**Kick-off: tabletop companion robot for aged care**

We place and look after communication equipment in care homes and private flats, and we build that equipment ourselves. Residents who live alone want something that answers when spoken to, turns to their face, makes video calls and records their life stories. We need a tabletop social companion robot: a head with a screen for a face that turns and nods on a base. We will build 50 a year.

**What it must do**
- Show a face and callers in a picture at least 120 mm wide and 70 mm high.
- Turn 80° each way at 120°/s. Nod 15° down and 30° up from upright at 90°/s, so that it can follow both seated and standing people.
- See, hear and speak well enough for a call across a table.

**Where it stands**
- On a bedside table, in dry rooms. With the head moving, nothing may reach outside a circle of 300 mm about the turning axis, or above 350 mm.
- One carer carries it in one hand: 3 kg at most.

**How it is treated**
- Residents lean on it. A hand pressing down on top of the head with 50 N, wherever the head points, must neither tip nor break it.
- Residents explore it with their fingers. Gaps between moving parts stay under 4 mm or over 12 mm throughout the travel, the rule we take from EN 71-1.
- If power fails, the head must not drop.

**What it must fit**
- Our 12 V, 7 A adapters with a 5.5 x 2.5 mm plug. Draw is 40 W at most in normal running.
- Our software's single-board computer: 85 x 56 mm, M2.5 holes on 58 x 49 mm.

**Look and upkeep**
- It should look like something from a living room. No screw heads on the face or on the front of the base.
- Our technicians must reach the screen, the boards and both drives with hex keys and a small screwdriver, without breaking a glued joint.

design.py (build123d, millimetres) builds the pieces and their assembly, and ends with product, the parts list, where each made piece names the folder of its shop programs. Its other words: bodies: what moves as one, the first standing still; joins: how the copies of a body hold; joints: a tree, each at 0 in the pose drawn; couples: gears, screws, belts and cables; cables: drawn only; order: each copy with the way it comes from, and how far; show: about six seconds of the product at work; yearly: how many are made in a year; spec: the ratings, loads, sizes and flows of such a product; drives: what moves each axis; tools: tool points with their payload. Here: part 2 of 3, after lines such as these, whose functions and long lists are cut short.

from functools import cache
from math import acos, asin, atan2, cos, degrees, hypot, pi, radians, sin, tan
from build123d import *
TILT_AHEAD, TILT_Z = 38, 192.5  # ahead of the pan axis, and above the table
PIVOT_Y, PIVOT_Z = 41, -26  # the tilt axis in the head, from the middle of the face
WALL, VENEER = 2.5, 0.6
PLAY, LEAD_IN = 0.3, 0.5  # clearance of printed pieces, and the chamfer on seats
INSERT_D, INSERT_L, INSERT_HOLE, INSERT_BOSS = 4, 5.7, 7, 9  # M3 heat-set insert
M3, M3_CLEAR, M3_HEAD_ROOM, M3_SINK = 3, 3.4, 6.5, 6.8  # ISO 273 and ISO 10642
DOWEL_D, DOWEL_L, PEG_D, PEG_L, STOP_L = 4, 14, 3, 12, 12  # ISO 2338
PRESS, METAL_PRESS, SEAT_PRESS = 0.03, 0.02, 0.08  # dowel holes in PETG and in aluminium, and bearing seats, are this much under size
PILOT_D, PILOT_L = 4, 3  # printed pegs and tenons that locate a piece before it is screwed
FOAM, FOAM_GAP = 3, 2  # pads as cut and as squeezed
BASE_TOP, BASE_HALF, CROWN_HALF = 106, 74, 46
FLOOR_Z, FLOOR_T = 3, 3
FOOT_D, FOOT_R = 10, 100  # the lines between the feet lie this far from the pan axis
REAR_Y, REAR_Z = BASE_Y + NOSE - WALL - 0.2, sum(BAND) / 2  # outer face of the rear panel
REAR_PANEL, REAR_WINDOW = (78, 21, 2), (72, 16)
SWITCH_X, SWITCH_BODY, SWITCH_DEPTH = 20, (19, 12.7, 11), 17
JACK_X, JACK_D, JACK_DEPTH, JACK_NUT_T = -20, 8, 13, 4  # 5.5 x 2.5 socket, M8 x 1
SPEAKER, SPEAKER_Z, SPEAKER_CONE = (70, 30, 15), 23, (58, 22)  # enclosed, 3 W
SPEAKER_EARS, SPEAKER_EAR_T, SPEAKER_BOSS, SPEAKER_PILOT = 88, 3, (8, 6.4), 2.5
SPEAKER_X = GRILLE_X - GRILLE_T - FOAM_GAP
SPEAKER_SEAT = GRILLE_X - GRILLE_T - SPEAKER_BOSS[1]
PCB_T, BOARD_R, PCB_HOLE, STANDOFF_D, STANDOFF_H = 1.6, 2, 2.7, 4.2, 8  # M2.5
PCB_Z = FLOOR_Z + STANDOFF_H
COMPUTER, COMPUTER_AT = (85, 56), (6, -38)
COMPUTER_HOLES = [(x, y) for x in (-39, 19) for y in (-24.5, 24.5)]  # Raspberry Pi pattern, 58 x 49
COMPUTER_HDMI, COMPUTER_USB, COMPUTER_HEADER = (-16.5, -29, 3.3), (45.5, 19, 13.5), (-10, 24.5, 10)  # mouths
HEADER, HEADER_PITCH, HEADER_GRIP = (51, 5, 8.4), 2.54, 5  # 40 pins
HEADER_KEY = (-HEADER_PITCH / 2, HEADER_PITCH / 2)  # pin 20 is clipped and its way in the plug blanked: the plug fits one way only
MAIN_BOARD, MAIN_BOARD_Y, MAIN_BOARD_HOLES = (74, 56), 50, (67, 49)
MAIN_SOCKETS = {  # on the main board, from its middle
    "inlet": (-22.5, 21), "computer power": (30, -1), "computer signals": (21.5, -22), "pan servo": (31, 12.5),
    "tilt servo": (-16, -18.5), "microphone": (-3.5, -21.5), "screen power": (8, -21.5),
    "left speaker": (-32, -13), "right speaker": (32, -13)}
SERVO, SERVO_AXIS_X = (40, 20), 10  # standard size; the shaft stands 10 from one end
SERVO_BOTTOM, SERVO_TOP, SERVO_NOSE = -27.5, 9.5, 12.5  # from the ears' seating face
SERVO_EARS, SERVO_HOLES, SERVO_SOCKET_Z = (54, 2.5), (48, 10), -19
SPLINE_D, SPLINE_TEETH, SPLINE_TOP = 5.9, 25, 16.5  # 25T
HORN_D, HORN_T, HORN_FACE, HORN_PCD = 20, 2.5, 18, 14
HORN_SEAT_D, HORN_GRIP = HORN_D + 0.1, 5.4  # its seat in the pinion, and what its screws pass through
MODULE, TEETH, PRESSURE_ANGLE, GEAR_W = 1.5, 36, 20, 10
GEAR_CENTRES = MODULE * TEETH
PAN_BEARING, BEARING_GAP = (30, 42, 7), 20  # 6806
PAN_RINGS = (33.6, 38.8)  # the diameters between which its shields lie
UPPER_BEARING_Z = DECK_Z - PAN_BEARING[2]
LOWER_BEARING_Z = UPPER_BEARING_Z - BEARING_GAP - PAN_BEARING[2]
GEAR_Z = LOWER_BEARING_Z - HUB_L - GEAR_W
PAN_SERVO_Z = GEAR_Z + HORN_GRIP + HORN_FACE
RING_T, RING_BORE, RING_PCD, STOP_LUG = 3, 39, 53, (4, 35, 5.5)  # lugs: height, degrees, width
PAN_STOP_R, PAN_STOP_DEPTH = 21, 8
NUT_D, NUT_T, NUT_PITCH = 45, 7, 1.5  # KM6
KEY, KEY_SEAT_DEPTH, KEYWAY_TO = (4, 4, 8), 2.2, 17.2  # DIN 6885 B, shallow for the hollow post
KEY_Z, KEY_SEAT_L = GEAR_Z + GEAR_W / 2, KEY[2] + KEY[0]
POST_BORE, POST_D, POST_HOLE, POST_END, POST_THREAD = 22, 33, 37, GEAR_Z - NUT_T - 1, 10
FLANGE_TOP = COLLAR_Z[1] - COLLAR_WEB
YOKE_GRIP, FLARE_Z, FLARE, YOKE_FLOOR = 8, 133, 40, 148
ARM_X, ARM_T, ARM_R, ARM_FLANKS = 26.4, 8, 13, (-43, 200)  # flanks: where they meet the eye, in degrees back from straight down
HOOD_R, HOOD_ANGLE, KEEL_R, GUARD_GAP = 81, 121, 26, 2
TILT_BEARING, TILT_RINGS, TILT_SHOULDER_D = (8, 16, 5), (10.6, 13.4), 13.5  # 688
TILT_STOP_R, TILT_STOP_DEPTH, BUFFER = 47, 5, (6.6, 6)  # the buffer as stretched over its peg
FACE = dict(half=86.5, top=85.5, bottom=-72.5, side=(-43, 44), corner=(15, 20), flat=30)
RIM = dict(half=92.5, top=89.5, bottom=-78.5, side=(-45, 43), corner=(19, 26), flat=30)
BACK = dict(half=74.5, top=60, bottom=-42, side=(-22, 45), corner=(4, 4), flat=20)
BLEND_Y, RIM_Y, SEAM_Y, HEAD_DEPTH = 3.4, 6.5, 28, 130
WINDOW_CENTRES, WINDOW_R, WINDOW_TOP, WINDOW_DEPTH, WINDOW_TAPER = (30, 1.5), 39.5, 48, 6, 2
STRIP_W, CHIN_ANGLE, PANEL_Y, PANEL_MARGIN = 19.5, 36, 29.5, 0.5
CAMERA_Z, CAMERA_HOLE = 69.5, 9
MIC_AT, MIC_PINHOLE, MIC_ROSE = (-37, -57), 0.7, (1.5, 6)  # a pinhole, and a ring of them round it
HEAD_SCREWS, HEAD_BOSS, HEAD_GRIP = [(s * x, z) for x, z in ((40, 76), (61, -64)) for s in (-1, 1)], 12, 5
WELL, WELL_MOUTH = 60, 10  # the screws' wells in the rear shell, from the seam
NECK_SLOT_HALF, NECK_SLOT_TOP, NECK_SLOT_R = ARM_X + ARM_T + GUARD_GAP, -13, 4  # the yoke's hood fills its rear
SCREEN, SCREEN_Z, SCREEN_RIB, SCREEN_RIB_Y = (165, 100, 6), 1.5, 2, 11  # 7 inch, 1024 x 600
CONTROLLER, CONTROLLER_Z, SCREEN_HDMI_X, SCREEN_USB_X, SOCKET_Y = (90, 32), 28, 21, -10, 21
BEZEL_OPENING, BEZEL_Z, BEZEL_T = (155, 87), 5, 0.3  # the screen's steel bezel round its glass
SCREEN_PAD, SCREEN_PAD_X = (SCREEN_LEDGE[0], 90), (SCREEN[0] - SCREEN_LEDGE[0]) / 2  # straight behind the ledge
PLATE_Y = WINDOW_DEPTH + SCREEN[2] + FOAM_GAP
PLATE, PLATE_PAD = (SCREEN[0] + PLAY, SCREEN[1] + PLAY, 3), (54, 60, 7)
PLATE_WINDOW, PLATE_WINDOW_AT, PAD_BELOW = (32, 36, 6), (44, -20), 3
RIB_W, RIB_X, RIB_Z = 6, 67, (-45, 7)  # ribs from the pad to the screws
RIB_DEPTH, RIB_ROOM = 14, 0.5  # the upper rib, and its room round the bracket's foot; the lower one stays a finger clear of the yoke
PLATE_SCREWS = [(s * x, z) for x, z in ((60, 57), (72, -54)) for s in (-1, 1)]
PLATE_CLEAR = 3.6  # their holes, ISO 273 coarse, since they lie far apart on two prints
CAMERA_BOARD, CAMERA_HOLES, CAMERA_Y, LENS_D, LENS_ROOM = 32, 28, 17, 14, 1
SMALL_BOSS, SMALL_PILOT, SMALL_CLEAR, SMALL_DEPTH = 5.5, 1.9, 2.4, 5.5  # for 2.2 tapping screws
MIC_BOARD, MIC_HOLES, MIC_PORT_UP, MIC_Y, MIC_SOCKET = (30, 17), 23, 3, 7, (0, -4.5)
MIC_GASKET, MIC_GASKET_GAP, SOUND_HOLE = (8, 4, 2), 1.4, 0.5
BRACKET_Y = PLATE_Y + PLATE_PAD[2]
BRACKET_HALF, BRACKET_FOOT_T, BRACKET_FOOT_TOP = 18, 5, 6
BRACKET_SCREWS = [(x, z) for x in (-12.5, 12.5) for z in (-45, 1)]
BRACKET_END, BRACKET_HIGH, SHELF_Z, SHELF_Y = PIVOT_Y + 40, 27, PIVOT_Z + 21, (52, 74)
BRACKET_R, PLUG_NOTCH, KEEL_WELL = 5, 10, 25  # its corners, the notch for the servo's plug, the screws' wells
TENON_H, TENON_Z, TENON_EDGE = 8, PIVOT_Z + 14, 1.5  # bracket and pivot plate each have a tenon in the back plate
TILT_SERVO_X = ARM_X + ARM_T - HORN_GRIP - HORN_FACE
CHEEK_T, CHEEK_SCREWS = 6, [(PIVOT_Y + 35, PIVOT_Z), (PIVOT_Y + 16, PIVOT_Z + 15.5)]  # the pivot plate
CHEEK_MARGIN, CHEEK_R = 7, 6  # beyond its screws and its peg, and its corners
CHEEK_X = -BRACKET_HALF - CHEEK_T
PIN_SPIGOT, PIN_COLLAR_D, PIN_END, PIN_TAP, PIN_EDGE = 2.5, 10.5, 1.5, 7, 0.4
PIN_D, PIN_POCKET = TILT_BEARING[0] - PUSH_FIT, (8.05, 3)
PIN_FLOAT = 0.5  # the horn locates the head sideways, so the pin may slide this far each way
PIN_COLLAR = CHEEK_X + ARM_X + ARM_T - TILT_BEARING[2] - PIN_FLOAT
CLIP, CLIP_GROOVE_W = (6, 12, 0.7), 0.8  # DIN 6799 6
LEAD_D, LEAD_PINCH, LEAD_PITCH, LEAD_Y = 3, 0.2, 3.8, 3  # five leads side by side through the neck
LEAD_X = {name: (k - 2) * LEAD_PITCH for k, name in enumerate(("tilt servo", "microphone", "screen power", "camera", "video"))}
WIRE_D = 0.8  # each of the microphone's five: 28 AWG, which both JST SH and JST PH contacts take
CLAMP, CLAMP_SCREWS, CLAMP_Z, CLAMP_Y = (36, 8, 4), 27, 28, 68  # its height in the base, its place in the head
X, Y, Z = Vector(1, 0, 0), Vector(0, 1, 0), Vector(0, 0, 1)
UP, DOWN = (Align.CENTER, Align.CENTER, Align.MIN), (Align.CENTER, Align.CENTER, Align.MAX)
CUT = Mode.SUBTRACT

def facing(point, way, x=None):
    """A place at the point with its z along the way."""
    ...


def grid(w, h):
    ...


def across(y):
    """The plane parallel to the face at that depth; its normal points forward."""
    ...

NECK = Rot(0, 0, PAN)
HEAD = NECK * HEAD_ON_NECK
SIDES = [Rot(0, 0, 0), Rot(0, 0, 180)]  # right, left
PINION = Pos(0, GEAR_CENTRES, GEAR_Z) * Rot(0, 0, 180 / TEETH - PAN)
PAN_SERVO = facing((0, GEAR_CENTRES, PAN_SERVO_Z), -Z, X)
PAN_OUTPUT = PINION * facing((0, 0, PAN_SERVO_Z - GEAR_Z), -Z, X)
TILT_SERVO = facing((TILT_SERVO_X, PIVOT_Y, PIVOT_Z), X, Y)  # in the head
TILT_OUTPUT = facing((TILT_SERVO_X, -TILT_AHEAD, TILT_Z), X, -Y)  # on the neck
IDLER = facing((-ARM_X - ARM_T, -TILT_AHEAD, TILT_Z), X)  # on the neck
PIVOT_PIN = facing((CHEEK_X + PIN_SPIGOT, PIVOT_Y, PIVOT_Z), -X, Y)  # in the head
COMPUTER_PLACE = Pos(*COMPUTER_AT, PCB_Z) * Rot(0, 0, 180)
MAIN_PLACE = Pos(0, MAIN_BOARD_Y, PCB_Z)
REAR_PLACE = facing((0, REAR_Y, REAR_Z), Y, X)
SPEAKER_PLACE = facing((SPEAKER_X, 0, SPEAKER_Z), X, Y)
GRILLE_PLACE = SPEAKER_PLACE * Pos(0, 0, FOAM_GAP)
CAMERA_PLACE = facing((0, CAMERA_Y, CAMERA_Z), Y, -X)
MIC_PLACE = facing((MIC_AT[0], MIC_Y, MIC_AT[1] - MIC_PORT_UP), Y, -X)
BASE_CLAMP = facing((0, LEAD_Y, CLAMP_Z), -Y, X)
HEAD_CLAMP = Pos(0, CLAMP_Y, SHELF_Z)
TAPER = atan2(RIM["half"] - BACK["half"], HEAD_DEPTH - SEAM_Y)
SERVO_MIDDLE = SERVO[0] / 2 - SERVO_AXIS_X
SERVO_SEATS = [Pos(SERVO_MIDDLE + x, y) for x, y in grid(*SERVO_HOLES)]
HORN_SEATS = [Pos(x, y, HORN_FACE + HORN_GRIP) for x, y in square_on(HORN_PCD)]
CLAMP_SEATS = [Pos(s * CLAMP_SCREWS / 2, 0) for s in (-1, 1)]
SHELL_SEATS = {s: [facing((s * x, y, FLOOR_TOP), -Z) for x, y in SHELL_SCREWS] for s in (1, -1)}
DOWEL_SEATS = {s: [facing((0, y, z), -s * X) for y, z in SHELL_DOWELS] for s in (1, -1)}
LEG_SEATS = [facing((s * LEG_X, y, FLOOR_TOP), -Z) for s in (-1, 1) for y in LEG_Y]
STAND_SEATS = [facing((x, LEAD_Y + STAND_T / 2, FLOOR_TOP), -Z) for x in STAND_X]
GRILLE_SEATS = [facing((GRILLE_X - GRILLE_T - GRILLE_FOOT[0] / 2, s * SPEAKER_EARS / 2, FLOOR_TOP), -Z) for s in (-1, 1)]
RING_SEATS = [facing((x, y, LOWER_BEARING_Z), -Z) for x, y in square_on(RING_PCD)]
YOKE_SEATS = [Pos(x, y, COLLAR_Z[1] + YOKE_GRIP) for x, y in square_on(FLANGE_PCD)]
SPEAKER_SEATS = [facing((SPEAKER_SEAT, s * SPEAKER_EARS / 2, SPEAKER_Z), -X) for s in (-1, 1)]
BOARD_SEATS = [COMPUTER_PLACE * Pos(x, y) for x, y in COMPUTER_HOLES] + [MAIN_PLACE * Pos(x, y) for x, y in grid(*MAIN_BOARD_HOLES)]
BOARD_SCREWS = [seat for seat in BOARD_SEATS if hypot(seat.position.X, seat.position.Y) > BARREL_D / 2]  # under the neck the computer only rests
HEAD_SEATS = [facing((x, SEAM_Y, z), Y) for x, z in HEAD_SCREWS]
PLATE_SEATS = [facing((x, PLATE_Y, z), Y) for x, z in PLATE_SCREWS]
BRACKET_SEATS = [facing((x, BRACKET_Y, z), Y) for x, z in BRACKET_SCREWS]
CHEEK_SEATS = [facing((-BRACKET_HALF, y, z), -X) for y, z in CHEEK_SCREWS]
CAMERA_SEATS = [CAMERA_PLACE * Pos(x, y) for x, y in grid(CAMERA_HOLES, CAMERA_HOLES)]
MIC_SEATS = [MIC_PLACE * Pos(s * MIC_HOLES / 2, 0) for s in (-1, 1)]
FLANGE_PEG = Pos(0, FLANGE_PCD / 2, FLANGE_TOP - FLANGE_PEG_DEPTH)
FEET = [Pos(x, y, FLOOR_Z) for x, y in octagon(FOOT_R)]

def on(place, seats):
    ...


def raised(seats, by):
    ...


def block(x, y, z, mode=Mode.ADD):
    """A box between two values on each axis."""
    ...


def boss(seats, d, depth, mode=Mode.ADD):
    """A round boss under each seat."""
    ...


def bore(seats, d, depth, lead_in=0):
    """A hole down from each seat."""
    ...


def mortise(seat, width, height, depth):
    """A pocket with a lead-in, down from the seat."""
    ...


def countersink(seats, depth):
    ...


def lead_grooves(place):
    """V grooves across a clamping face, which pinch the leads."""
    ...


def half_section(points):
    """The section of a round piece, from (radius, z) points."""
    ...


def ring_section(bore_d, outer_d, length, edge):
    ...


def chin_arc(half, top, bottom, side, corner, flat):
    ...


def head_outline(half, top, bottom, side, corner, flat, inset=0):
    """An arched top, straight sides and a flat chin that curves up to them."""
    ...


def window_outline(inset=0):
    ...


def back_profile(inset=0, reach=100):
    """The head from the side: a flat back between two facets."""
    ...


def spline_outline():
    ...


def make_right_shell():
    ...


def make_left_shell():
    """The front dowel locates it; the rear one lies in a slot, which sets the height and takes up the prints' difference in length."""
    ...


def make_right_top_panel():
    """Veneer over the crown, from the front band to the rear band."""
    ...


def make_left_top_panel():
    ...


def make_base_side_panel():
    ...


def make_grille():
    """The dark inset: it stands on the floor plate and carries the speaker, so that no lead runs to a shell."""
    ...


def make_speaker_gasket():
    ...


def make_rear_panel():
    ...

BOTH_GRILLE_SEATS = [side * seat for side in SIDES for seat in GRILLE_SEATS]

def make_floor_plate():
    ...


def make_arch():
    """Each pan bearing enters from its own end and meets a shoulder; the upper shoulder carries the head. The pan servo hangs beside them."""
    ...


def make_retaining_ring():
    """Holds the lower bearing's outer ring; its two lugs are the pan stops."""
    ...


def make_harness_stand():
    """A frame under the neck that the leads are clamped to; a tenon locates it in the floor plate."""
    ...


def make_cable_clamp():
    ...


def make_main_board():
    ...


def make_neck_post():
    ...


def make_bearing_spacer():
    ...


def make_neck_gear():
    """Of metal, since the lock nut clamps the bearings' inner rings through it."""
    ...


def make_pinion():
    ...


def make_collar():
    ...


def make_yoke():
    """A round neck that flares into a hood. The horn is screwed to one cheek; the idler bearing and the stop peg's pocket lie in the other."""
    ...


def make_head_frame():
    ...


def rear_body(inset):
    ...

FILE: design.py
def make_head_shell():
    with BuildPart() as room:
        add(rear_body(WALL + 0.1))
        boss(raised(HEAD_SEATS, WELL), HEAD_BOSS, WELL + 1, CUT)
    with BuildPart() as shell:
        add(rear_body(0))
        add(room.part, mode=CUT)
        with BuildSketch(across(HEAD_DEPTH)):
            with Locations((0, NECK_SLOT_TOP)):
                RectangleRounded(2 * NECK_SLOT_HALF, HEAD_DEPTH, NECK_SLOT_R, align=(Align.CENTER, Align.MAX))
        extrude(amount=HEAD_DEPTH, mode=CUT)
        bore(raised(HEAD_SEATS, WELL), M3_HEAD_ROOM, WELL - HEAD_GRIP)
        with BuildSketch(across(SEAM_Y + WELL_MOUTH)):  # the wells open outward before their wall runs thin
            for x, z in HEAD_SCREWS:
                SlotCenterPoint((1.1 * x, 1.1 * z), (x, z), M3_HEAD_ROOM)
        extrude(amount=WELL_MOUTH - WELL, mode=CUT)
        bore(raised(HEAD_SEATS, HEAD_GRIP), M3_CLEAR, HEAD_GRIP)
    return shell.part


def make_face_panel():
    with BuildPart() as panel:
        with BuildSketch():
            add(head_outline(**FACE))
            add(window_outline(), mode=CUT)
            with Locations((0, CAMERA_Z)):
                Circle(CAMERA_HOLE / 2, mode=CUT)
            with Locations(MIC_AT):
                Circle(MIC_PINHOLE / 2, mode=CUT)
                with PolarLocations(*MIC_ROSE):
                    Circle(MIC_PINHOLE / 2, mode=CUT)
        extrude(amount=VENEER)
    return panel.part


def make_side_strip():
    with BuildPart() as strip:
        with BuildSketch():
            with Locations((RIM_Y, RIM["side"][0] + PANEL_MARGIN)):
                Rectangle(STRIP_W, RIM["side"][1] - RIM["side"][0] - PANEL_MARGIN, align=Align.MIN)
        extrude(amount=VENEER)
    return strip.part


def make_head_side_panel():
    """Lies on the rear shell's flat side; x runs back from the seam."""
    length = (HEAD_DEPTH - SEAM_Y) / cos(TAPER)
    with BuildPart() as panel:
        with BuildSketch():
            Polygon((0, RIM["side"][0]), (length, BACK["side"][0]), (length, BACK["side"][1]), (0, RIM["side"][1]), align=None)
            with Locations((length - HEAD_DEPTH, 0)):
                add(back_profile(PANEL_MARGIN), mode=Mode.INTERSECT)
            Rectangle(2 * (PANEL_Y - SEAM_Y), 2 * HEAD_DEPTH, mode=CUT)
        extrude(amount=VENEER)
    return panel.part


def make_chin_strip():
    radius, flat = chin_arc(**RIM)[0], RIM["flat"]
    centre = Vector(flat, RIM["bottom"] + radius)
    with BuildPart() as strip:
        with BuildSketch(across(RIM_Y)):
            with BuildLine():
                arcs = [CenterArc(centre, r, -90, CHIN_ANGLE) for r in (radius, radius + VENEER)]
                Line(arcs[0] @ 1, arcs[1] @ 1)
                mirror(about=Plane.YZ)
                for z in (RIM["bottom"], RIM["bottom"] - VENEER):
                    Line((-flat, z), (flat, z))
            make_face()
        extrude(amount=STRIP_W, dir=Y)
    return strip.part


# ---------------------------------------------------------------- head: inside
def make_back_plate():
    """Holds the screen's bezel on its ledge with two foam strips, and carries the head on its pad; deep ribs keep it off the screen's back."""
    (width, height, thick), (pad_w, pad_h, pad_t) = PLATE, PLATE_PAD
    bottom, crest, (low, high) = SCREEN_Z - height / 2, PLATE_Y + RIB_DEPTH, (RIB_Z[1] - RIB_W / 2, RIB_Z[1] + RIB_W / 2)
    with BuildPart() as plate:
        with BuildSketch(across(PLATE_Y)):
            with Locations((0, SCREEN_Z)):
                RectangleRounded(width, height, 1)
            for x, z in PLATE_SCREWS:
                SlotCenterPoint((x, 0.9 * z), (x, z), INSERT_BOSS)
            with Locations((0, CONTROLLER_Z)):
                RectangleRounded(CONTROLLER[0] + 4, CONTROLLER[1] + 4, 2, mode=CUT)
            with Locations(*[(s * PLATE_WINDOW_AT[0], PLATE_WINDOW_AT[1]) for s in (-1, 1)]):
                RectangleRounded(*PLATE_WINDOW, mode=CUT)
        extrude(amount=thick, dir=Y)
        with BuildSketch(across(PLATE_Y)):
            with Locations((0, bottom - PAD_BELOW)):
                RectangleRounded(pad_w, pad_h, 4, align=(Align.CENTER, Align.MIN))
            with Locations(*[(0, z) for z in RIB_Z]):
                Rectangle(2 * RIB_X, RIB_W)
            with Locations((-RIB_X, SCREEN_Z), (RIB_X, SCREEN_Z)):
                Rectangle(RIB_W, height)
        extrude(amount=pad_t, dir=Y)
        block((-RIB_X, RIB_X), (BRACKET_Y, crest), (low, high))
        block((-BRACKET_HALF - RIB_ROOM, BRACKET_HALF + RIB_ROOM), (BRACKET_Y, crest), (low, BRACKET_FOOT_TOP + RIB_ROOM), CUT)
        with BuildSketch(Plane.YZ.offset(RIB_X), Plane.YZ.offset(-RIB_X)):  # the upright ribs rise to meet the upper one
            Polygon((BRACKET_Y, bottom), (crest, low), (crest, high), (BRACKET_Y, bottom + height), align=None)
        extrude(amount=RIB_W / 2, both=True)
        bore(raised(PLATE_SEATS, thick), PLATE_CLEAR, thick)
        bore(BRACKET_SEATS, INSERT_D, pad_t)
        for (x0, x1), z in (((-BRACKET_HALF, TILT_SERVO_X), TENON_Z), ((CHEEK_X, -BRACKET_HALF), PIVOT_Z)):
            mortise(facing(((x0 + x1) / 2, BRACKET_Y, z), Y, X), x1 - x0 + 2 * PLAY, TENON_H + 2 * PLAY, PILOT_L)
    return plate.part


def make_screen_pad():
    with BuildPart() as pad:
        with BuildSketch():
            RectangleRounded(*SCREEN_PAD, 1)
        extrude(amount=FOAM)
    return pad.part


def tenon(z, root):
    """From the side: a chamfered tenon that reaches into the back plate's pad."""
    tip, half = BRACKET_Y - PILOT_L, TENON_H / 2
    with BuildSketch(mode=Mode.PRIVATE) as outline:
        Polygon((root, z - half), (root, z + half), (tip, z + half), (tip, z - half), align=None)
        chamfer(outline.vertices().group_by(Axis.X)[0], TENON_EDGE)
    return outline.sketch


def keel(front):
    """From the side: what lies under the servo's box, round about the tilt axis where the yoke's front wall passes."""
    low = PIVOT_Z - BRACKET_HIGH / 2
    with BuildSketch(mode=Mode.PRIVATE) as outline:
        with BuildLine():
            heel = CenterArc((PIVOT_Y, PIVOT_Z), KEEL_R, -90, degrees(acos(BRACKET_HIGH / 2 / KEEL_R)))
            Polyline(heel @ 1, (front, low), (front, PIVOT_Z - KEEL_R), heel @ 0)
        make_face()
    return outline.sketch


def make_servo_bracket():
    """A foot on the back plate, a box round the tilt servo, a shelf for the cable clamp, and a keel that shuts the yoke's front."""
    low, high, foot = PIVOT_Z - BRACKET_HIGH / 2, PIVOT_Z + BRACKET_HIGH / 2, BRACKET_Y + BRACKET_FOOT_T
    left = Plane.YZ.offset(-BRACKET_HALF)
    with BuildPart() as bracket:
        with BuildSketch(left) as side:
            Polygon((BRACKET_Y, low), (BRACKET_END, low), (BRACKET_END, high), (SHELF_Y[1], high), (SHELF_Y[1], SHELF_Z), (SHELF_Y[0], SHELF_Z),
                    (SHELF_Y[0], high), (BRACKET_Y, high), align=None)
            fillet(side.vertices().group_by(Axis.X)[-1], BRACKET_R)
            add(tenon(TENON_Z, BRACKET_Y))
        extrude(amount=BRACKET_HALF + TILT_SERVO_X, dir=X)
        extrude(left * keel(BRACKET_Y), BRACKET_HALF + ARM_X - GUARD_GAP, dir=X)
        block((-BRACKET_HALF, BRACKET_HALF), (BRACKET_Y, foot), (high, BRACKET_FOOT_TOP))
        block((-BRACKET_HALF, BRACKET_HALF), SHELF_Y, (SHELF_Z - INSERT_BOSS, SHELF_Z))
        with Locations(TILT_SERVO * Pos(SERVO_MIDDLE, 0)):
            Box(SERVO[0] + 2 * PLAY, SERVO[1] + 2 * PLAY, BRACKET_HALF + TILT_SERVO_X, align=DOWN, mode=CUT)
        block((-BRACKET_HALF, TILT_SERVO_X + SERVO_SOCKET_Z + 4), (PIVOT_Y - PLUG_NOTCH / 2, PIVOT_Y + PLUG_NOTCH / 2), (PIVOT_Z, high), CUT)  # the servo's plug
        lead_grooves(HEAD_CLAMP)
        bore(raised(BRACKET_SEATS, BRACKET_FOOT_T), M3_CLEAR, BRACKET_FOOT_T)
        with BuildSketch(across(foot)):  # wells for the screws' heads, pointed so that they print without support
            with Locations(*BRACKET_SCREWS):
                Circle(M3_HEAD_ROOM / 2)
                Rectangle(M3_HEAD_ROOM / 2, M3_HEAD_ROOM / 2, rotation=-45, align=Align.MIN)
        extrude(amount=foot - BRACKET_END, mode=CUT)
        for x, z in BRACKET_SCREWS[::2]:  # the lower ones open before their wall runs thin
            block((x - M3_HEAD_ROOM / 2, x + M3_HEAD_ROOM / 2), (foot + KEEL_WELL, BRACKET_END), (PIVOT_Z - KEEL_R, z), CUT)
        bore(on(TILT_SERVO, SERVO_SEATS) + on(HEAD_CLAMP, CLAMP_SEATS) + CHEEK_SEATS, INSERT_D, INSERT_HOLE)
    return bracket.part


STOP_PEG = facing((CHEEK_X + TILT_STOP_DEPTH, PIVOT_Y + TILT_STOP_R, PIVOT_Z), -X)
CHEEK_SINKS = [*raised(CHEEK_SEATS, CHEEK_T), facing((-BRACKET_HALF, PIVOT_Y, PIVOT_Z), X)]


def pivot_blank():
    front, rear, low = BRACKET_Y + PLAY, PIVOT_Y + TILT_STOP_R + CHEEK_MARGIN, PIVOT_Z - BRACKET_HIGH / 2
    (y, z), shoulder = CHEEK_SCREWS[1], PIVOT_Z + CHEEK_MARGIN
    with BuildSketch(mode=Mode.PRIVATE) as blank:
        Polygon((front, low), (rear, low), (rear, shoulder), (y + CHEEK_R, z + CHEEK_MARGIN), (y - CHEEK_R, z + CHEEK_MARGIN), (front, shoulder), align=None)
        fillet([v for v in blank.vertices() if v.X > PIVOT_Y], CHEEK_R)
        add([keel(front), tenon(PIVOT_Z, front)])
    return blank.sketch


def make_pivot_plate():
    """Closes the servo's box, and carries the pivot pin and the stop peg."""
    with BuildPart() as plate:
        extrude(Plane.YZ.offset(CHEEK_X) * pivot_blank(), CHEEK_T, dir=X)
        countersink(CHEEK_SINKS, CHEEK_T)
        bore(raised([PIVOT_PIN], PIN_SPIGOT), *PIN_POCKET, PLAY)
        bore(raised([STOP_PEG], TILT_STOP_DEPTH), DOWEL_D - METAL_PRESS, TILT_STOP_DEPTH, PLAY)
    return plate.part


PIN_GROOVE_Z = PIN_SPIGOT + PIN_COLLAR + TILT_BEARING[2] + 2 * PIN_FLOAT
PIN_L = PIN_GROOVE_Z + CLIP_GROOVE_W + PIN_END


def make_pivot_pin():
    r, collar, groove, edge = PIN_D / 2, PIN_COLLAR_D / 2, CLIP[0] / 2, PIN_EDGE
    with BuildPart() as pin:
        revolve(half_section([(0, 0), (r - edge, 0), (r, edge), (r, PIN_SPIGOT), (collar, PIN_SPIGOT), (collar, PIN_SPIGOT + PIN_COLLAR),
                              (r, PIN_SPIGOT + PIN_COLLAR), (r, PIN_GROOVE_Z), (groove, PIN_GROOVE_Z), (groove, PIN_GROOVE_Z + CLIP_GROOVE_W),
                              (r, PIN_GROOVE_Z + CLIP_GROOVE_W), (r, PIN_L - edge), (r - edge, PIN_L), (0, PIN_L)]), Axis.Z)
        bore([facing((0, 0, 0), -Z)], M3, PIN_TAP)
        bore([facing((0, 0, 0), -Z)], 2.5, PIN_TAP + 2)
    return pin.part


def make_microphone_board():
    with BuildPart() as board:
        with BuildSketch():
            RectangleRounded(*MIC_BOARD, BOARD_R)
            with GridLocations(MIC_HOLES, 0, 2, 1):
                Circle(SMALL_CLEAR / 2, mode=CUT)
            with Locations((0, MIC_PORT_UP)):
                Circle(SOUND_HOLE / 2, mode=CUT)  # the microphone listens through the board
        extrude(amount=PCB_T)
    return board.part


def make_microphone_gasket():
    with BuildPart() as gasket:
        with BuildSketch():
            Circle(MIC_GASKET[0] / 2)
            Circle(MIC_GASKET[1] / 2, mode=CUT)
        extrude(amount=MIC_GASKET[2])
    return gasket.part


# ---------------------------------------------------------------- bought units, to usual catalogue sizes
# Only their outsides are drawn, and a bearing's balls and shields go with its outer ring
HDMI, MICRO_HDMI, USB_A, USB_C = (14, 4.5), (6, 2.3), (12, 4.5), (8.4, 2.5)  # the plugs' tongues
TONGUE, PLUG_GRIP = 6, 0.04  # their length, and what the sockets' springs give


def socket(place, tongue, depth):
    """A receptacle with its mouth at the place."""
    with Locations(place):
        Box(tongue[0] + 1.2, tongue[1] + 1.2, depth, align=DOWN)
        Box(*tongue, TONGUE, align=DOWN, mode=CUT)


def plug(tongue, body):
    with BuildPart() as part:
        Box(*body, align=UP)
        fillet(part.edges().filter_by(Axis.Z), 1.5)
        Box(tongue[0], tongue[1] + PLUG_GRIP, TONGUE, align=DOWN)
    return part.part


SCREEN_HDMI = facing((SCREEN_HDMI_X, SOCKET_Y, CONTROLLER_Z), Y, X)
SCREEN_USB = facing((SCREEN_USB_X, SOCKET_Y, CONTROLLER_Z), Y, X)
HDMI_PORT, USB_PORT, HEADER_TOP = facing(COMPUTER_HDMI, -Y, X), facing(COMPUTER_USB, X, Y), Pos(*COMPUTER_HEADER)
HDMI_PLUG, MICRO_HDMI_PLUG, USB_A_PLUG, USB_C_PLUG = (20, 10, 14), (11, 6.5, 10), (16, 8, 12), (12, 7, 14)
HEADER_PLUG_UP = 8


def make_screen():
    back = WINDOW_DEPTH + SCREEN[2]
    with BuildPart() as screen:
        with Locations(facing((0, WINDOW_DEPTH, SCREEN_Z), Y, X)):
            Box(*SCREEN, align=UP)
        with Locations(facing((0, WINDOW_DEPTH, BEZEL_Z), Y, X)):
            Box(*BEZEL_OPENING, BEZEL_T, align=UP, mode=CUT)
        with Locations(facing((0, back, CONTROLLER_Z), Y, X)):
            Box(*CONTROLLER, PCB_T, align=UP)
            with Locations((-30, 0, PCB_T)):
                Box(14, 14, 1.5, align=UP)
        socket(SCREEN_HDMI, HDMI, SOCKET_Y - back)
        socket(SCREEN_USB, USB_C, SOCKET_Y - back)
    return screen.part


CAMERA_SOCKET = (0, -9, PCB_T + 5)


def make_camera():
    reach = CAMERA_Y - VENEER - WALL - 0.2
    with BuildPart() as camera:
        with BuildSketch():
            RectangleRounded(CAMERA_BOARD, CAMERA_BOARD, 2)
            with Locations(*grid(CAMERA_HOLES, CAMERA_HOLES)):
                Circle(SMALL_CLEAR / 2, mode=CUT)
        extrude(amount=PCB_T)
        Box(17, 17, 4, align=DOWN)  # M12 lens holder
        boss([Pos()], LENS_D, reach)
        bore([facing((0, 0, -reach), -Z)], 4, 1, 0.8)
        with Locations(CAMERA_SOCKET):
            Box(9, 4.5, 5, align=DOWN)
            Box(7, 2.5, 3, align=DOWN, mode=CUT)
    return camera.part


def make_computer():
    with BuildPart() as computer:
        with BuildSketch():
            RectangleRounded(*COMPUTER, 3)
            with Locations(*COMPUTER_HOLES):
                Circle(PCB_HOLE / 2, mode=CUT)
        extrude(amount=PCB_T)
        end = COMPUTER_USB[0]
        for y in (COMPUTER_USB[1], COMPUTER_USB[1] - 18):  # two stacks of USB sockets
            block((end - 17.5, end), (y - 7, y + 7), (PCB_T, PCB_T + 15.5))
            with Locations(*[facing((end, y, z), X, Y) for z in (COMPUTER_USB[2], COMPUTER_USB[2] - 8)]):
                Box(*USB_A, TONGUE, align=DOWN, mode=CUT)
        block((end - 21, end), (-26, -10), (PCB_T, PCB_T + 13.5))  # Ethernet
        block((end - 12, end), (-24, -12), (PCB_T + 2, PCB_T + 11), CUT)
        for shift, tongue in ((0, MICRO_HDMI), (13.5, MICRO_HDMI), (-14.8, USB_C)):
            socket(Pos(shift, 0) * HDMI_PORT, tongue, 7.5)
        with Locations(HEADER_TOP):
            Box(*HEADER, align=DOWN)
            with Locations(HEADER_KEY):
                Box(HEADER_PITCH, HEADER_PITCH, HEADER_GRIP, align=DOWN, mode=CUT)
        block((-34, 14), (-19, 18), (PCB_T, PCB_T + 11))  # heat sink with its fan
        with Locations((-27, 0, PCB_T + 11)):
            with GridLocations(0, 5, 1, 7):
                Box(14, 2.5, 7, align=DOWN, mode=CUT)
        bore([Pos(-2, 0, PCB_T + 11)], 26, 5)
        boss([Pos(-2, 0, PCB_T + 10)], 12, 4)
    return computer.part


def make_header_plug():
    with BuildPart() as part:
        with Locations((0, 0, -HEADER_GRIP)):
            Box(HEADER[0] + 2, HEADER[1] + 2, HEADER_GRIP + HEADER_PLUG_UP, align=UP)
        Box(HEADER[0], HEADER[1] - PLUG_GRIP, HEADER[2], align=DOWN, mode=CUT)
        with Locations(HEADER_KEY):
            Box(HEADER_PITCH - 1, HEADER_PITCH - 1, HEADER_GRIP - 1, align=DOWN)
    return part.part


def make_speaker():
    seat = SPEAKER_SEAT - SPEAKER_X
    with BuildPart() as speaker:
        with BuildSketch():
            RectangleRounded(*SPEAKER[:2], 3)
        extrude(amount=-SPEAKER[2])
        with BuildSketch(Plane.XY.offset(seat)):
            SlotCenterToCenter(SPEAKER_EARS, 9)
            with GridLocations(SPEAKER_EARS, 0, 2, 1):
                Circle(1.6, mode=CUT)
        extrude(amount=-SPEAKER_EAR_T)
        with BuildSketch():
            SlotOverall(SPEAKER_CONE[0] - 4, SPEAKER_CONE[1] - 2)
        extrude(amount=-3, taper=45, mode=CUT)
    return speaker.part


def make_servo_case():
    with BuildPart() as case:
        with BuildSketch(Plane.XY.offset(SERVO_BOTTOM)):
            with Locations((SERVO_MIDDLE, 0)):
                RectangleRounded(*SERVO, 1.5)
        extrude(amount=SERVO_TOP - SERVO_BOTTOM)
        with BuildSketch():
            with Locations((SERVO_MIDDLE, 0)):
                RectangleRounded(SERVO_EARS[0], SERVO[1] - 1, 1.5)
        extrude(amount=SERVO_EARS[1])
        bore(raised(SERVO_SEATS, SERVO_EARS[1]), 4, SERVO_EARS[1])
        boss([Pos(0, 0, SERVO_NOSE)], 13, SERVO_NOSE - SERVO_TOP)
        bore([Pos(0, 0, SERVO_NOSE)], 6.05, 8)
        with Locations(*[facing((0, s * SERVO[1] / 2, SERVO_SOCKET_Z), s * Y, X) for s in (-1, 1)]):
            Box(8, 4.5, 3, align=DOWN, mode=CUT)  # bus sockets
    return case.part


def make_servo_output():
    with BuildPart() as output:
        boss([Pos(0, 0, SERVO_NOSE)], 6, 8)
        extrude(Plane.XY.offset(SERVO_NOSE) * spline_outline(), SPLINE_TOP - SERVO_NOSE, dir=Z)
        bore([Pos(0, 0, SPLINE_TOP)], M3, 6)
    return output.part


def make_horn():
    with BuildPart() as horn:
        boss([Pos(0, 0, HORN_FACE)], HORN_D, HORN_T)
        boss([Pos(0, 0, HORN_FACE)], 9, HORN_FACE - SERVO_NOSE - 0.5)
        extrude(Plane.XY.offset(SERVO_NOSE) * spline_outline(), SPLINE_TOP - SERVO_NOSE, dir=Z, mode=CUT)
        bore([Pos(0, 0, HORN_FACE)], 3.2, HORN_T)
        bore(raised(HORN_SEATS, -HORN_GRIP), M3, HORN_T)
    return horn.part


def inner_ring(bearing, rings):
    with BuildPart() as ring:
        revolve(ring_section(bearing[0], rings[0], bearing[2], 0.3), Axis.Z)
    return ring.part


def outer_ring(bearing, rings):
    """With its balls and shields."""
    a, b, c, width = rings[0] / 2 + 0.05, rings[1] / 2, bearing[1] / 2, bearing[2]
    with BuildPart() as ring:
        revolve(half_section([(a, 0.3), (b, 0.3), (b, 0), (c, 0), (c, width), (b, width), (b, width - 0.3), (a, width - 0.3)]), Axis.Z)
    return ring.part


def make_lock_nut():
    with BuildPart() as nut:
        revolve(half_section([(PAN_BEARING[0] / 2, 0), (19, 0), (NUT_D / 2, 2), (NUT_D / 2, NUT_T), (PAN_BEARING[0] / 2, NUT_T)]), Axis.Z)
        with PolarLocations(NUT_D / 2, 4):
            Box(4, 5, NUT_T, align=UP, mode=CUT)
    return nut.part


def make_key():
    with BuildPart() as key:
        with BuildSketch(Plane.YZ):
            Rectangle(KEY[0], KEY[2])
        extrude(amount=KEY[1])
    return key.part


def make_switch():
    with BuildPart() as switch:
        Box(21, 15, 2, align=UP)
        Box(*SWITCH_BODY, align=DOWN)
        with BuildSketch(Plane.XZ):
            Polygon((-8.3, 2), (8.3, 2), (8.3, 5), (-8.3, 3), align=None)
        extrude(amount=5, both=True)
        with BuildSketch(Plane.XZ):  # its barbs
            Polygon((-10, -REAR_PANEL[2]), (-9.5, -6), (9.5, -6), (10, -REAR_PANEL[2]), align=None)
        extrude(amount=2, both=True)
        with GridLocations(7, 0, 2, 1):
            Box(0.8, 4.8, SWITCH_DEPTH, align=DOWN)
    return switch.part


def make_jack():
    with BuildPart() as jack:
        boss([Pos(0, 0, 2)], 10, 2)
        boss([Pos()], JACK_D, 8)
        boss([Pos()], 6.5, JACK_DEPTH)
        bore([Pos(0, 0, 2)], 5.6, 9.5)
        boss([Pos(0, 0, 1)], 2.5, 9)
    return jack.part


def make_jack_nut():
    with BuildPart() as nut:
        with BuildSketch():
            RegularPolygon(6.5, 6, major_radius=False)
            Circle(JACK_D / 2, mode=CUT)
        extrude(amount=JACK_NUT_T)
    return nut.part


def make_clip():
    with BuildPart() as clip:
        with BuildSketch():
            Circle(CLIP[1] / 2)
            Circle(CLIP[0] / 2, mode=CUT)
            Rectangle(CLIP[1], 5.26, align=(Align.MIN, Align.CENTER), mode=CUT)
        extrude(amount=CLIP[2])
    return clip.part


def make_foot():
    with BuildPart() as foot:
        Cone(FOOT_D / 2 - 0.8, FOOT_D / 2, FLOOR_Z, align=DOWN)
    return foot.part


def sleeve(bore_d, outer_d, length, align=UP):
    with BuildPart() as part:
        Cylinder(outer_d / 2, length, align=align)
        Cylinder(bore_d / 2, length, align=align, mode=CUT)
    return part.part


def dowel(d, length):
    """To ISO 2338: its chamfers are as long as the end of a blind hole that the reamer leaves."""
    r, edge = d / 2, d / 6
    with BuildPart() as part:
        revolve(half_section([(0, 0), (r - edge, 0), (r, edge), (r, length - edge), (r - edge, length), (0, length)]), Axis.Z)
    return part.part


def screw(kind, d, length):
    """To ISO 4762 (cap), ISO 7380 (button), ISO 10642 (countersunk), or a pan-head tapping screw."""
    r = d / 2
    tip = [(0, -length), (0.8 * r, -length), (r, 0.2 * r - length)]
    head, socket_af = {
        "cap": ([(r, 0), (0.75 * d + 0.5, 0), (0.75 * d + 0.5, d), (0, d)], d - 0.5),
        "button": ([(r, 0), (0.95 * d, 0), (0.95 * d, 0.13 * d), (0.7 * d, 0.4 * d), (0.4 * d, 0.55 * d), (0, 0.55 * d)], 2),
        "countersunk": ([(r, -0.62 * d), (1.12 * d, 0), (0, 0)], 2),
        "tapping": ([(r, 0), (0.95 * d, 0), (0.95 * d, 0.48 * d), (0.62 * d, 0.83 * d), (0, 0.83 * d)], 0)}[kind]
    if kind == "tapping":
        tip = [(0, -length), (0.2 * r, -length), (r, 0.8 * d - length)]
    with BuildPart() as part:
        revolve(half_section(tip + head), Axis.Z)
        with BuildSketch(Plane.XY.offset(head[-1][1])):
            if socket_af:
                RegularPolygon(socket_af / 2, 6, major_radius=False)
            else:
                Rectangle(d, d / 5)
                Rectangle(d / 5, d)
        extrude(amount=-0.4 * d, mode=CUT)
    return part.part

# ---------------------------------------------------------------- fasteners: for each piece, its uses and their places
FASTENERS = {
    "Insert": {
        "Right shell-1": SHELL_SEATS[1], "Left shell-1": SHELL_SEATS[-1],
        "Arch-1": LEG_SEATS + RING_SEATS + on(PAN_SERVO, SERVO_SEATS),
        "Harness stand-1": STAND_SEATS + on(BASE_CLAMP, CLAMP_SEATS),
        "Grille-1": on(SIDES[0], GRILLE_SEATS), "Grille-2": on(SIDES[1], GRILLE_SEATS),
        "Head frame-1": on(HEAD, HEAD_SEATS + PLATE_SEATS), "Back plate-1": on(HEAD, BRACKET_SEATS),
        "Servo bracket-1": on(HEAD, on(TILT_SERVO, SERVO_SEATS) + on(HEAD_CLAMP, CLAMP_SEATS) + CHEEK_SEATS)},
    "Countersunk screw M3x8": {"pivot pin": on(HEAD, CHEEK_SINKS[-1:])},
    "Countersunk screw M3x10": {
        "shells": raised(SHELL_SEATS[1] + SHELL_SEATS[-1], FLOOR_T), "arch": raised(LEG_SEATS, FLOOR_T), "stand": raised(STAND_SEATS, FLOOR_T),
        "grilles": raised(BOTH_GRILLE_SEATS, FLOOR_T)},
    "Countersunk screw M3x12": {"pivot plate": on(HEAD, raised(CHEEK_SEATS, CHEEK_T))},
    "Button screw M3x6": {"pan horn": raised([PAN_OUTPUT], HORN_FACE), "tilt horn": raised([NECK * TILT_OUTPUT], HORN_FACE)},
    "Button screw M3x8": {
        "pan servo": on(PAN_SERVO, raised(SERVO_SEATS, SERVO_EARS[1])), "pinion": on(PAN_OUTPUT, HORN_SEATS),
        "tilt servo": on(HEAD * TILT_SERVO, raised(SERVO_SEATS, SERVO_EARS[1])), "yoke arm": on(NECK * TILT_OUTPUT, HORN_SEATS),
        "back plate": on(HEAD, raised(PLATE_SEATS, PLATE[2]))},
    "Cap screw M3x10": {
        "ring": raised(RING_SEATS, RING_T), "base clamp": on(BASE_CLAMP, raised(CLAMP_SEATS, CLAMP[2])),
        "head clamp": on(HEAD * HEAD_CLAMP, raised(CLAMP_SEATS, CLAMP[2])),
        "bracket": on(HEAD, raised(BRACKET_SEATS, BRACKET_FOOT_T)), "head shell": on(HEAD, raised(HEAD_SEATS, HEAD_GRIP))},
    "Cap screw M3x16": {"yoke": on(NECK, YOKE_SEATS)},
    "Cap screw M2.5x6": {"boards": raised(BOARD_SCREWS, PCB_T)},
    "Standoff": {"boards": raised(BOARD_SEATS, -STANDOFF_H)},
    "Tapping screw 2.2": {"camera": on(HEAD, raised(CAMERA_SEATS, PCB_T)), "microphone": on(HEAD, raised(MIC_SEATS, PCB_T))},
    "Tapping screw 2.9": {name: on(side, raised(SPEAKER_SEATS, SPEAKER_EAR_T)) for name, side in zip(("right", "left"), SIDES)},
    "Dowel 4x14": {"shells": raised(DOWEL_SEATS[-1], -DOWEL_L / 2)},  # every dowel is pressed on the bench, to the floor of a blind hole
    "Dowel 4x12": {"pan stop": [NECK * Pos(0, -PAN_STOP_R, GEAR_Z + GEAR_W - PAN_STOP_DEPTH)], "tilt stop": [HEAD * STOP_PEG]},
    "Dowel 3x12": {"flange": [NECK * FLANGE_PEG]},
}


def fitted(piece, shape):
    return [place * shape for places in FASTENERS[piece].values() for place in places]


def named(piece, *uses):
    """The names of a fastener's copies for those uses."""
    every = [use for use, places in FASTENERS[piece].items() for _ in places]
    return [f"{piece}-{k}" for k, use in enumerate(every, 1) if use in uses]


def both_sides(x, y, angle=0):
    """Places for a flat panel on the right side, and turned over on the left."""
    back, out = Vector(-sin(angle), cos(angle)), Vector(cos(angle), sin(angle))
    left_back, left_out = Vector(-back.X, back.Y), Vector(-out.X, out.Y)
    return [facing((x, y, 0), out, back), facing(Vector(-x, y) + left_out * VENEER, -left_out, left_back)]


if __name__ == "__main__":
    servo_case, servo_output, horn, clamp = make_servo_case(), make_servo_output(), make_horn(), make_cable_clamp()
    side_panel, head_panel, strip, pad = make_base_side_panel(), make_head_side_panel(), make_side_strip(), make_screen_pad()
    grille, gasket, speaker, foot = make_grille(), make_speaker_gasket(), make_speaker(), make_foot()
    pan_inner, pan_outer = inner_ring(PAN_BEARING, PAN_RINGS), outer_ring(PAN_BEARING, PAN_RINGS)
    assembly = Compound(children=[
        Pos() * make_floor_plate(),  # Floor plate-1
        *[place * foot for place in FEET],  # Foot
        Pos() * make_right_shell(),  # Right shell-1
        Pos() * make_left_shell(),  # Left shell-1
        Pos() * make_right_top_panel(),  # Right top panel-1
        Pos() * make_left_top_panel(),  # Left top panel-1
        *[place * side_panel for place in both_sides(BASE_HALF, 0)],  # Base side panel
        *[side * GRILLE_PLACE * grille for side in SIDES],  # Grille
        *[side * SPEAKER_PLACE * gasket for side in SIDES],  # Speaker gasket
        *[side * SPEAKER_PLACE * speaker for side in SIDES],  # Speaker
        REAR_PLACE * make_rear_panel(),  # Rear panel-1
        REAR_PLACE * Pos(SWITCH_X, 0) * make_switch(),  # Power switch-1
        REAR_PLACE * Pos(JACK_X, 0) * make_jack(),  # Power jack-1
        REAR_PLACE * Pos(JACK_X, 0, -REAR_PANEL[2] - JACK_NUT_T) * make_jack_nut(),  # Jack nut-1
        MAIN_PLACE * make_main_board(),  # Main board-1
        COMPUTER_PLACE * make_computer(),  # Computer-1
        COMPUTER_PLACE * HDMI_PORT * plug(MICRO_HDMI, MICRO_HDMI_PLUG),  # Micro HDMI plug-1
        COMPUTER_PLACE * USB_PORT * plug(USB_A, USB_A_PLUG),  # Camera plug-1
        COMPUTER_PLACE * HEADER_TOP * make_header_plug(),  # Header plug-1
        Pos() * make_harness_stand(),  # Harness stand-1
        *[place * clamp for place in (BASE_CLAMP, HEAD * HEAD_CLAMP)],  # Cable clamp
        Pos() * make_arch(),  # Arch-1
        Pos(0, 0, LOWER_BEARING_Z) * make_retaining_ring(),  # Retaining ring-1
        *[Pos(0, 0, z) * pan_outer for z in (UPPER_BEARING_Z, LOWER_BEARING_Z)],  # Pan bearing outer ring
        *[Pos(0, 0, z) * pan_inner for z in (UPPER_BEARING_Z, LOWER_BEARING_Z)],  # Pan bearing inner ring
        *[place * servo_case for place in (PAN_SERVO, HEAD * TILT_SERVO)],  # Servo case
        *[place * servo_output for place in (PAN_OUTPUT, NECK * TILT_OUTPUT)],  # Servo output
        *[place * horn for place in (PAN_OUTPUT, NECK * TILT_OUTPUT)],  # Horn
        PINION * make_pinion(),  # Pinion-1
        NECK * make_neck_post(),  # Neck post-1
        Pos(0, 0, UPPER_BEARING_Z - BEARING_GAP) * make_bearing_spacer(),  # Bearing spacer-1
        NECK * Pos(PAN_BEARING[0] / 2 - KEY_SEAT_DEPTH, 0, KEY_Z) * make_key(),  # Key-1
        NECK * Pos(0, 0, GEAR_Z) * make_neck_gear(),  # Neck gear-1
        NECK * Pos(0, 0, GEAR_Z - NUT_T) * make_lock_nut(),  # Lock nut-1
        NECK * make_collar(),  # Collar-1
        NECK * make_yoke(),  # Yoke-1
        NECK * IDLER * outer_ring(TILT_BEARING, TILT_RINGS),  # Tilt bearing outer ring-1
        NECK * IDLER * inner_ring(TILT_BEARING, TILT_RINGS),  # Tilt bearing inner ring-1
        HEAD * PIVOT_PIN * make_pivot_pin(),  # Pivot pin-1
        HEAD * PIVOT_PIN * Pos(0, 0, PIN_GROOVE_Z + 0.05) * make_clip(),  # Clip-1
        HEAD * make_pivot_plate(),  # Pivot plate-1
        HEAD * STOP_PEG * Pos(0, 0, STOP_L - BUFFER[1] - 0.5) * sleeve(DOWEL_D, *BUFFER),  # Stop buffer-1
        HEAD * make_servo_bracket(),  # Servo bracket-1
        HEAD * make_back_plate(),  # Back plate-1
        *[HEAD * facing((s * SCREEN_PAD_X, PLATE_Y, SCREEN_Z), -Y, X) * pad for s in (-1, 1)],  # Screen pad
        HEAD * make_screen(),  # Screen-1
        HEAD * SCREEN_HDMI * plug(HDMI, HDMI_PLUG),  # HDMI plug-1
        HEAD * SCREEN_USB * plug(USB_C, USB_C_PLUG),  # Screen power plug-1
        HEAD * CAMERA_PLACE * make_camera(),  # Camera-1
        HEAD * MIC_PLACE * make_microphone_board(),  # Microphone board-1
        HEAD * MIC_PLACE * Pos(0, MIC_PORT_UP, -MIC_GASKET[2]) * make_microphone_gasket(),  # Microphone gasket-1
        HEAD * make_head_frame(),  # Head frame-1
        HEAD * make_head_shell(),  # Head shell-1
        HEAD * across(VENEER).location * make_face_panel(),  # Face panel-1
        HEAD * make_chin_strip(),  # Chin strip-1
        *[HEAD * place * strip for place in both_sides(RIM["half"], 0)],  # Side strip
        *[HEAD * place * head_panel for place in both_sides(RIM["half"], SEAM_Y, TAPER)],  # Head side panel
        *fitted("Insert", sleeve(M3, INSERT_D, INSERT_L, DOWN)),  # Insert
        *fitted("Standoff", sleeve(2.5, STANDOFF_D, STANDOFF_H)),  # Standoff
        *fitted("Countersunk screw M3x8", screw("countersunk", 3, 8)),  # Countersunk screw M3x8
        *fitted("Countersunk screw M3x10", screw("countersunk", 3, 10)),  # Countersunk screw M3x10
        *fitted("Countersunk screw M3x12", screw("countersunk", 3, 12)),  # Countersunk screw M3x12
        *fitted("Button screw M3x6", screw("button", 3, 6)),  # Button screw M3x6
        *fitted("Button screw M3x8", screw("button", 3, 8)),  # Button screw M3x8
        *fitted("Cap screw M3x10", screw("cap", 3, 10)),  # Cap screw M3x10
        *fitted("Cap screw M3x16", screw("cap", 3, 16)),  # Cap screw M3x16
        *fitted("Cap screw M2.5x6", screw("cap", 2.5, 6)),  # Cap screw M2.5x6
        *fitted("Tapping screw 2.2", screw("tapping", 2.2, 6.5)),  # Tapping screw 2.2
        *fitted("Tapping screw 2.9", screw("tapping", 2.9, 9.5)),  # Tapping screw 2.9
        *fitted("Dowel 4x14", dowel(DOWEL_D, DOWEL_L)),  # Dowel 4x14
        *fitted("Dowel 4x12", dowel(DOWEL_D, STOP_L)),  # Dowel 4x12
        *fitted("Dowel 3x12", dowel(PEG_D, PEG_L)),  # Dowel 3x12
    ])


# ---------------------------------------------------------------- cables
def along(body, place, *points):
    """Points of a cable on one body, each with the way it runs there."""
    return [[body, tuple((place * Pos(point)).position), tuple((Rot(*place.orientation) * Pos(Vector(way).normalized())).position)] for point, way in points]


def in_base(*points):
    return along("base", Pos(), *points)


def in_head(*points):
    return along("head", HEAD, *points)


def main_socket(name, high, beside=0):
    x, y = MAIN_SOCKETS[name]
    return x + beside, MAIN_BOARD_Y + y, PCB_Z + PCB_T + high


def from_front_socket(name):
    x, edge, z = MAIN_SOCKETS[name][0], MAIN_BOARD_Y - MAIN_BOARD[1] / 2, PCB_Z + PCB_T + 2.5
    return in_base(((x, edge + 1, z), -Y), ((x + 0.6 * (LEAD_X[name] - x), LEAD_Y + 8, z - 0.5), (0.06 * (LEAD_X[name] - x), -1, 0.1)))


def up_the_neck(name):
    """From the clamp in the base, through the post, in a slack loop inside the hood, to the clamp on the head."""
    x = LEAD_X[name]
    return (in_base(((x, LEAD_Y, CLAMP_Z - 4), Z), ((x, LEAD_Y, POST_END + 2), Z))
            + along("neck", NECK, ((x, LEAD_Y, FLANGE_TOP), Z), ((x, LEAD_Y + 2, YOKE_FLOOR - 3), (0, 0.4, 1)), ((x, 31, TILT_Z - 18), (0, 0.5, 1)))
            + in_head(((x, CLAMP_Y + 38, SHELF_Z + 11), Z), ((x, CLAMP_Y + 27, SHELF_Z + 22), -Y), ((x, CLAMP_Y + 16, SHELF_Z + 11), -Z),
                      ((x, CLAMP_Y + 5, SHELF_Z), -Y), ((x, SHELF_Y[0], SHELF_Z), -Y)))


def lead(d, colour, through):
    return {"d": d, "finish": f"{colour} rubber", "through": through}


def bundle(colours, through):
    """Single wires laid round one way; the braided sleeve that makes them as thick as a lead is left out"""
    wires, side, before = {colour: [] for colour in colours}, X, Vector(through[0][2])
    for body, point, way in through:
        turn = before.cross(Vector(way))
        if turn.length > 1e-6:
            side = side.rotate(Axis((0, 0, 0), turn), before.get_angle(Vector(way)))
        before = Vector(way)
        for k, colour in enumerate(colours):
            out = side.rotate(Axis((0, 0, 0), way), 360 * k / len(colours))
            wires[colour].append([body, tuple(Vector(point) + out * 0.9 * WIRE_D), way])
    return [lead(WIRE_D, colour, points) for colour, points in wires.items()]


JACK_TAGS, SWITCH_TAGS, HEADER_Y, HEADER_Z = REAR_Y - JACK_DEPTH, REAR_Y - SWITCH_DEPTH, COMPUTER_AT[1] - COMPUTER_HEADER[1], PCB_Z + COMPUTER_HEADER[2] + HEADER_PLUG_UP
RISER_Y = 32  # where the leads climb behind the screen

# Rails
#   12 V, 7 A: external adapter (84 W) > power jack (8 A) > power switch (10 A) > 18 AWG wires > main board J1, fuse F1 7 A, surge and polarity diode D1
#   12 V servo rail, fuse F2 4 A, switched by Q1: it drops when the computer's heartbeat stops (watchdog U6)
#   5 V, 5 A: step-down converter U1 > computer (J2, 2.5 A), screen (J3, 0.6 A), amplifiers U3 and U4 (0.7 A each)
#   3.3 V, 0.05 A: regulator U5 > servo bus buffer U2, watchdog U6, microphone
# Loads
#   pan servo with its driver and encoder, 1.8 A stalled: J4, three cores (12 V, ground, bus)
#   tilt servo with its driver and encoder, 1.8 A stalled: J5, three cores through the neck
#   speakers, 4 ohm: U3 > J6 and U4 > J7, two wires each
#   microphone: J8, five wires through the neck (3.3 V, ground, I2S)
#   screen: power from J3, video from the computer's micro HDMI socket, both through the neck
#   camera: the computer's USB socket, through the neck
#   computer: J9, ten cores to its header (I2S, UART, direction, heartbeat); its fan is part of it
# Budget at the inlet: 2.1 A for the 5 V loads at full power, and 3.6 A with both servos stalled, 5.7 A in all;
#   the controller holds the servos to their rated torque, which makes it 3.3 A, or 40 W.
# Each voltage has a plug of its own: 12 V inlet XT30, computer JST VH, screen three-way JST PH, servos JST XH, speakers two-way JST PH.
# There are no brakes and no stop button: the power switch cuts both drives. The head's weight asks 0.1 N m at most, about what the
#   servo's gears take to turn, so it stays or creeps to a padded stop. The chin pushes with 17 N at rated torque and 46 N at stall.
# A lead of several cores is one cable here, and the crimp housings on the leads' ends are left out
CABLES = [
    lead(1.8, "red", in_base(((JACK_X + 2, JACK_TAGS, REAR_Z), -Y), ((JACK_X + 9, 88, REAR_Z - 4), (1, -0.2, -0.4)),
                             ((SWITCH_X - 11, 86, REAR_Z - 4), (1, 0, 0.4)), ((SWITCH_X - 3.5, SWITCH_TAGS, REAR_Z), Y))),
    lead(1.8, "red", in_base(((SWITCH_X + 3.5, SWITCH_TAGS, REAR_Z), -Y), ((SWITCH_X - 3, 81, 37), (-1, -0.4, -0.4)),
                             ((JACK_X + 9, 74, 34), (-1, -0.3, 0)), (main_socket("inlet", 11, 2.5), -Z))),
    lead(1.8, "black", in_base(((JACK_X - 2, JACK_TAGS, REAR_Z), -Y), ((JACK_X - 4, 78, 38), (-0.1, -1, -0.8)), (main_socket("inlet", 11, -2.5), -Z))),
    *[lead(1.8, colour, in_base((main_socket("computer power", 11, s), Z), ((31 + s, 39, 33), -Y), ((33 + s, 0, 33), -Y),
                                ((37 + s, HEADER_Y + 9, HEADER_Z + 8), -Y), ((37 + s, HEADER_Y, HEADER_Z), -Z)))
      for colour, s in (("red", 2), ("black", -2))],
    lead(3, "grey", in_base((main_socket("computer signals", 8), Z), ((25, 17, 31), -Y), ((26, -5, 31), -Y),
                            ((24, HEADER_Y + 11, HEADER_Z + 10), -Y), ((24, HEADER_Y, HEADER_Z), -Z))),
    *[lead(1.2, colour, in_base((main_socket(name, 6, s), Z), ((side * 40, 33 + side * s, 26), (side, -0.5, 0)),
                                ((side * (SPEAKER_X - SPEAKER[2]), 27 + 2 * side * s, SPEAKER_Z), side * X)))
      for name, side in (("right speaker", 1), ("left speaker", -1)) for colour, s in (("red", side), ("black", -side))],
    lead(LEAD_D, "black", in_base((main_socket("pan servo", 7), Z), ((35, 50, 40), (0, -0.7, 1)), ((32, 37, 68), (-0.3, -0.2, 1)),
                                  ((11, 33, PAN_SERVO_Z - SERVO_SOCKET_Z), -X), ((0, GEAR_CENTRES - SERVO[1] / 2, PAN_SERVO_Z - SERVO_SOCKET_Z), Y))),
    lead(LEAD_D, "black", from_front_socket("tilt servo") + up_the_neck("tilt servo")
         + in_head(((TILT_SERVO_X + SERVO_SOCKET_Z, PIVOT_Y, PIVOT_Z + SERVO[1] / 2), -Z))),
    *bundle(("red", "yellow", "black", "white", "blue"), from_front_socket("microphone") + up_the_neck("microphone")
         + in_head(((-14, RISER_Y + 7, SHELF_Z + 5), (-1, -0.4, 0.2)), ((-33, RISER_Y, SHELF_Z + 3), (-1, -0.3, -0.4)), ((-44, RISER_Y - 4, -18), -Z),
                   ((MIC_AT[0] - 4, RISER_Y - 6, -52), -Z), ((MIC_AT[0], MIC_Y + PCB_T + 4.3, MIC_AT[1] - MIC_PORT_UP + MIC_SOCKET[1]), -Y))),
    lead(LEAD_D, "red", from_front_socket("screen power") + up_the_neck("screen power")
         + in_head(((-3, RISER_Y + 2, 7), (-0.4, -0.3, 1)), ((SCREEN_USB_X, RISER_Y, CONTROLLER_Z - USB_C_PLUG[1] / 2), Z))),
    lead(LEAD_D, "black", in_base(((-47, -49, PCB_Z + COMPUTER_USB[2]), Y), ((-44, -31, 30), (0.4, 1, 0.3)), ((-32, -15, 32), (0.5, 1, -0.1)),
                                  ((-24, -4, 22), (0.5, 0.3, -1)), ((-8, -1, 14), X))
         + up_the_neck("camera")
         + in_head(((LEAD_X["camera"], RISER_Y + 4, 11), Z), ((LEAD_X["camera"], RISER_Y + 4, 48), Z),
                   ((0, CAMERA_Y + CAMERA_SOCKET[2], CAMERA_Z + CAMERA_SOCKET[1]), -Y))),
    lead(LEAD_D, "black", in_base(((COMPUTER_AT[0] - COMPUTER_HDMI[0] - MICRO_HDMI_PLUG[0] / 2, -2, PCB_Z + COMPUTER_HDMI[2]), (-1, 0.1, 0)))
         + up_the_neck("video")
         + in_head(((13, RISER_Y + 3, 5), (0.6, -0.5, 1)), ((SCREEN_HDMI_X, RISER_Y, CONTROLLER_Z - HDMI_PLUG[1] / 2), Z))),
]

# ---------------------------------------------------------------- order of assembly
SIDEWAYS, BACKWARD, UPWARD = (Plane(HEAD).x_dir, Plane(HEAD).y_dir, Plane(HEAD).z_dir)  # the head's own axes


def put(copies, way=None, travel=30):
    step = {"put": [copies] if isinstance(copies, str) else copies}
    return step if way is None else {**step, "from": tuple(way), "travel": travel}


def fasten(piece, use, travel=40):
    """Steps that bring a use's fasteners in along their own axes."""
    ways = {}
    for name, place in zip(named(piece, use), FASTENERS[piece][use]):
        ways.setdefault(tuple(round(v, 6) + 0 for v in Plane(place).z_dir), []).append(name)
    return [put(names, way, travel) for way, names in ways.items()]


def with_inserts(piece, k=1):
    return [put(f"{piece}-{k}"), *fasten("Insert", f"{piece}-{k}")]


def group(name, *steps):
    return {"group": name, "steps": list(steps)}


def shell_steps(side, k, out):
    name = side.capitalize()
    return [*with_inserts(f"{name} shell"), put(f"{name} top panel-1", Z, 60), put(f"Base side panel-{k}", out)]


def speaker_steps(side, k, out):
    return [group(f"{side} speaker", *with_inserts("Grille", k), put(f"Speaker gasket-{k}", -out), put(f"Speaker-{k}", -out), *fasten("Tapping screw 2.9", side)),
            put(f"@{side} speaker", Z, 60)]


def pan_bearing(k):
    return [f"Pan bearing outer ring-{k}", f"Pan bearing inner ring-{k}"]


SERVOS = {k: [f"Servo case-{k}", f"Servo output-{k}"] for k in (1, 2)}
IDLER_RINGS = ["Tilt bearing outer ring-1", "Tilt bearing inner ring-1"]
ORDER = [
    put("Floor plate-1"), put(named("Standoff", "boards"), -Z),
    put(["Computer-1", "Main board-1"], Z), *fasten("Cap screw M2.5x6", "boards"),
    group("stand", *with_inserts("Harness stand")), put("@stand", Z, 40), *fasten("Countersunk screw M3x10", "stand"),
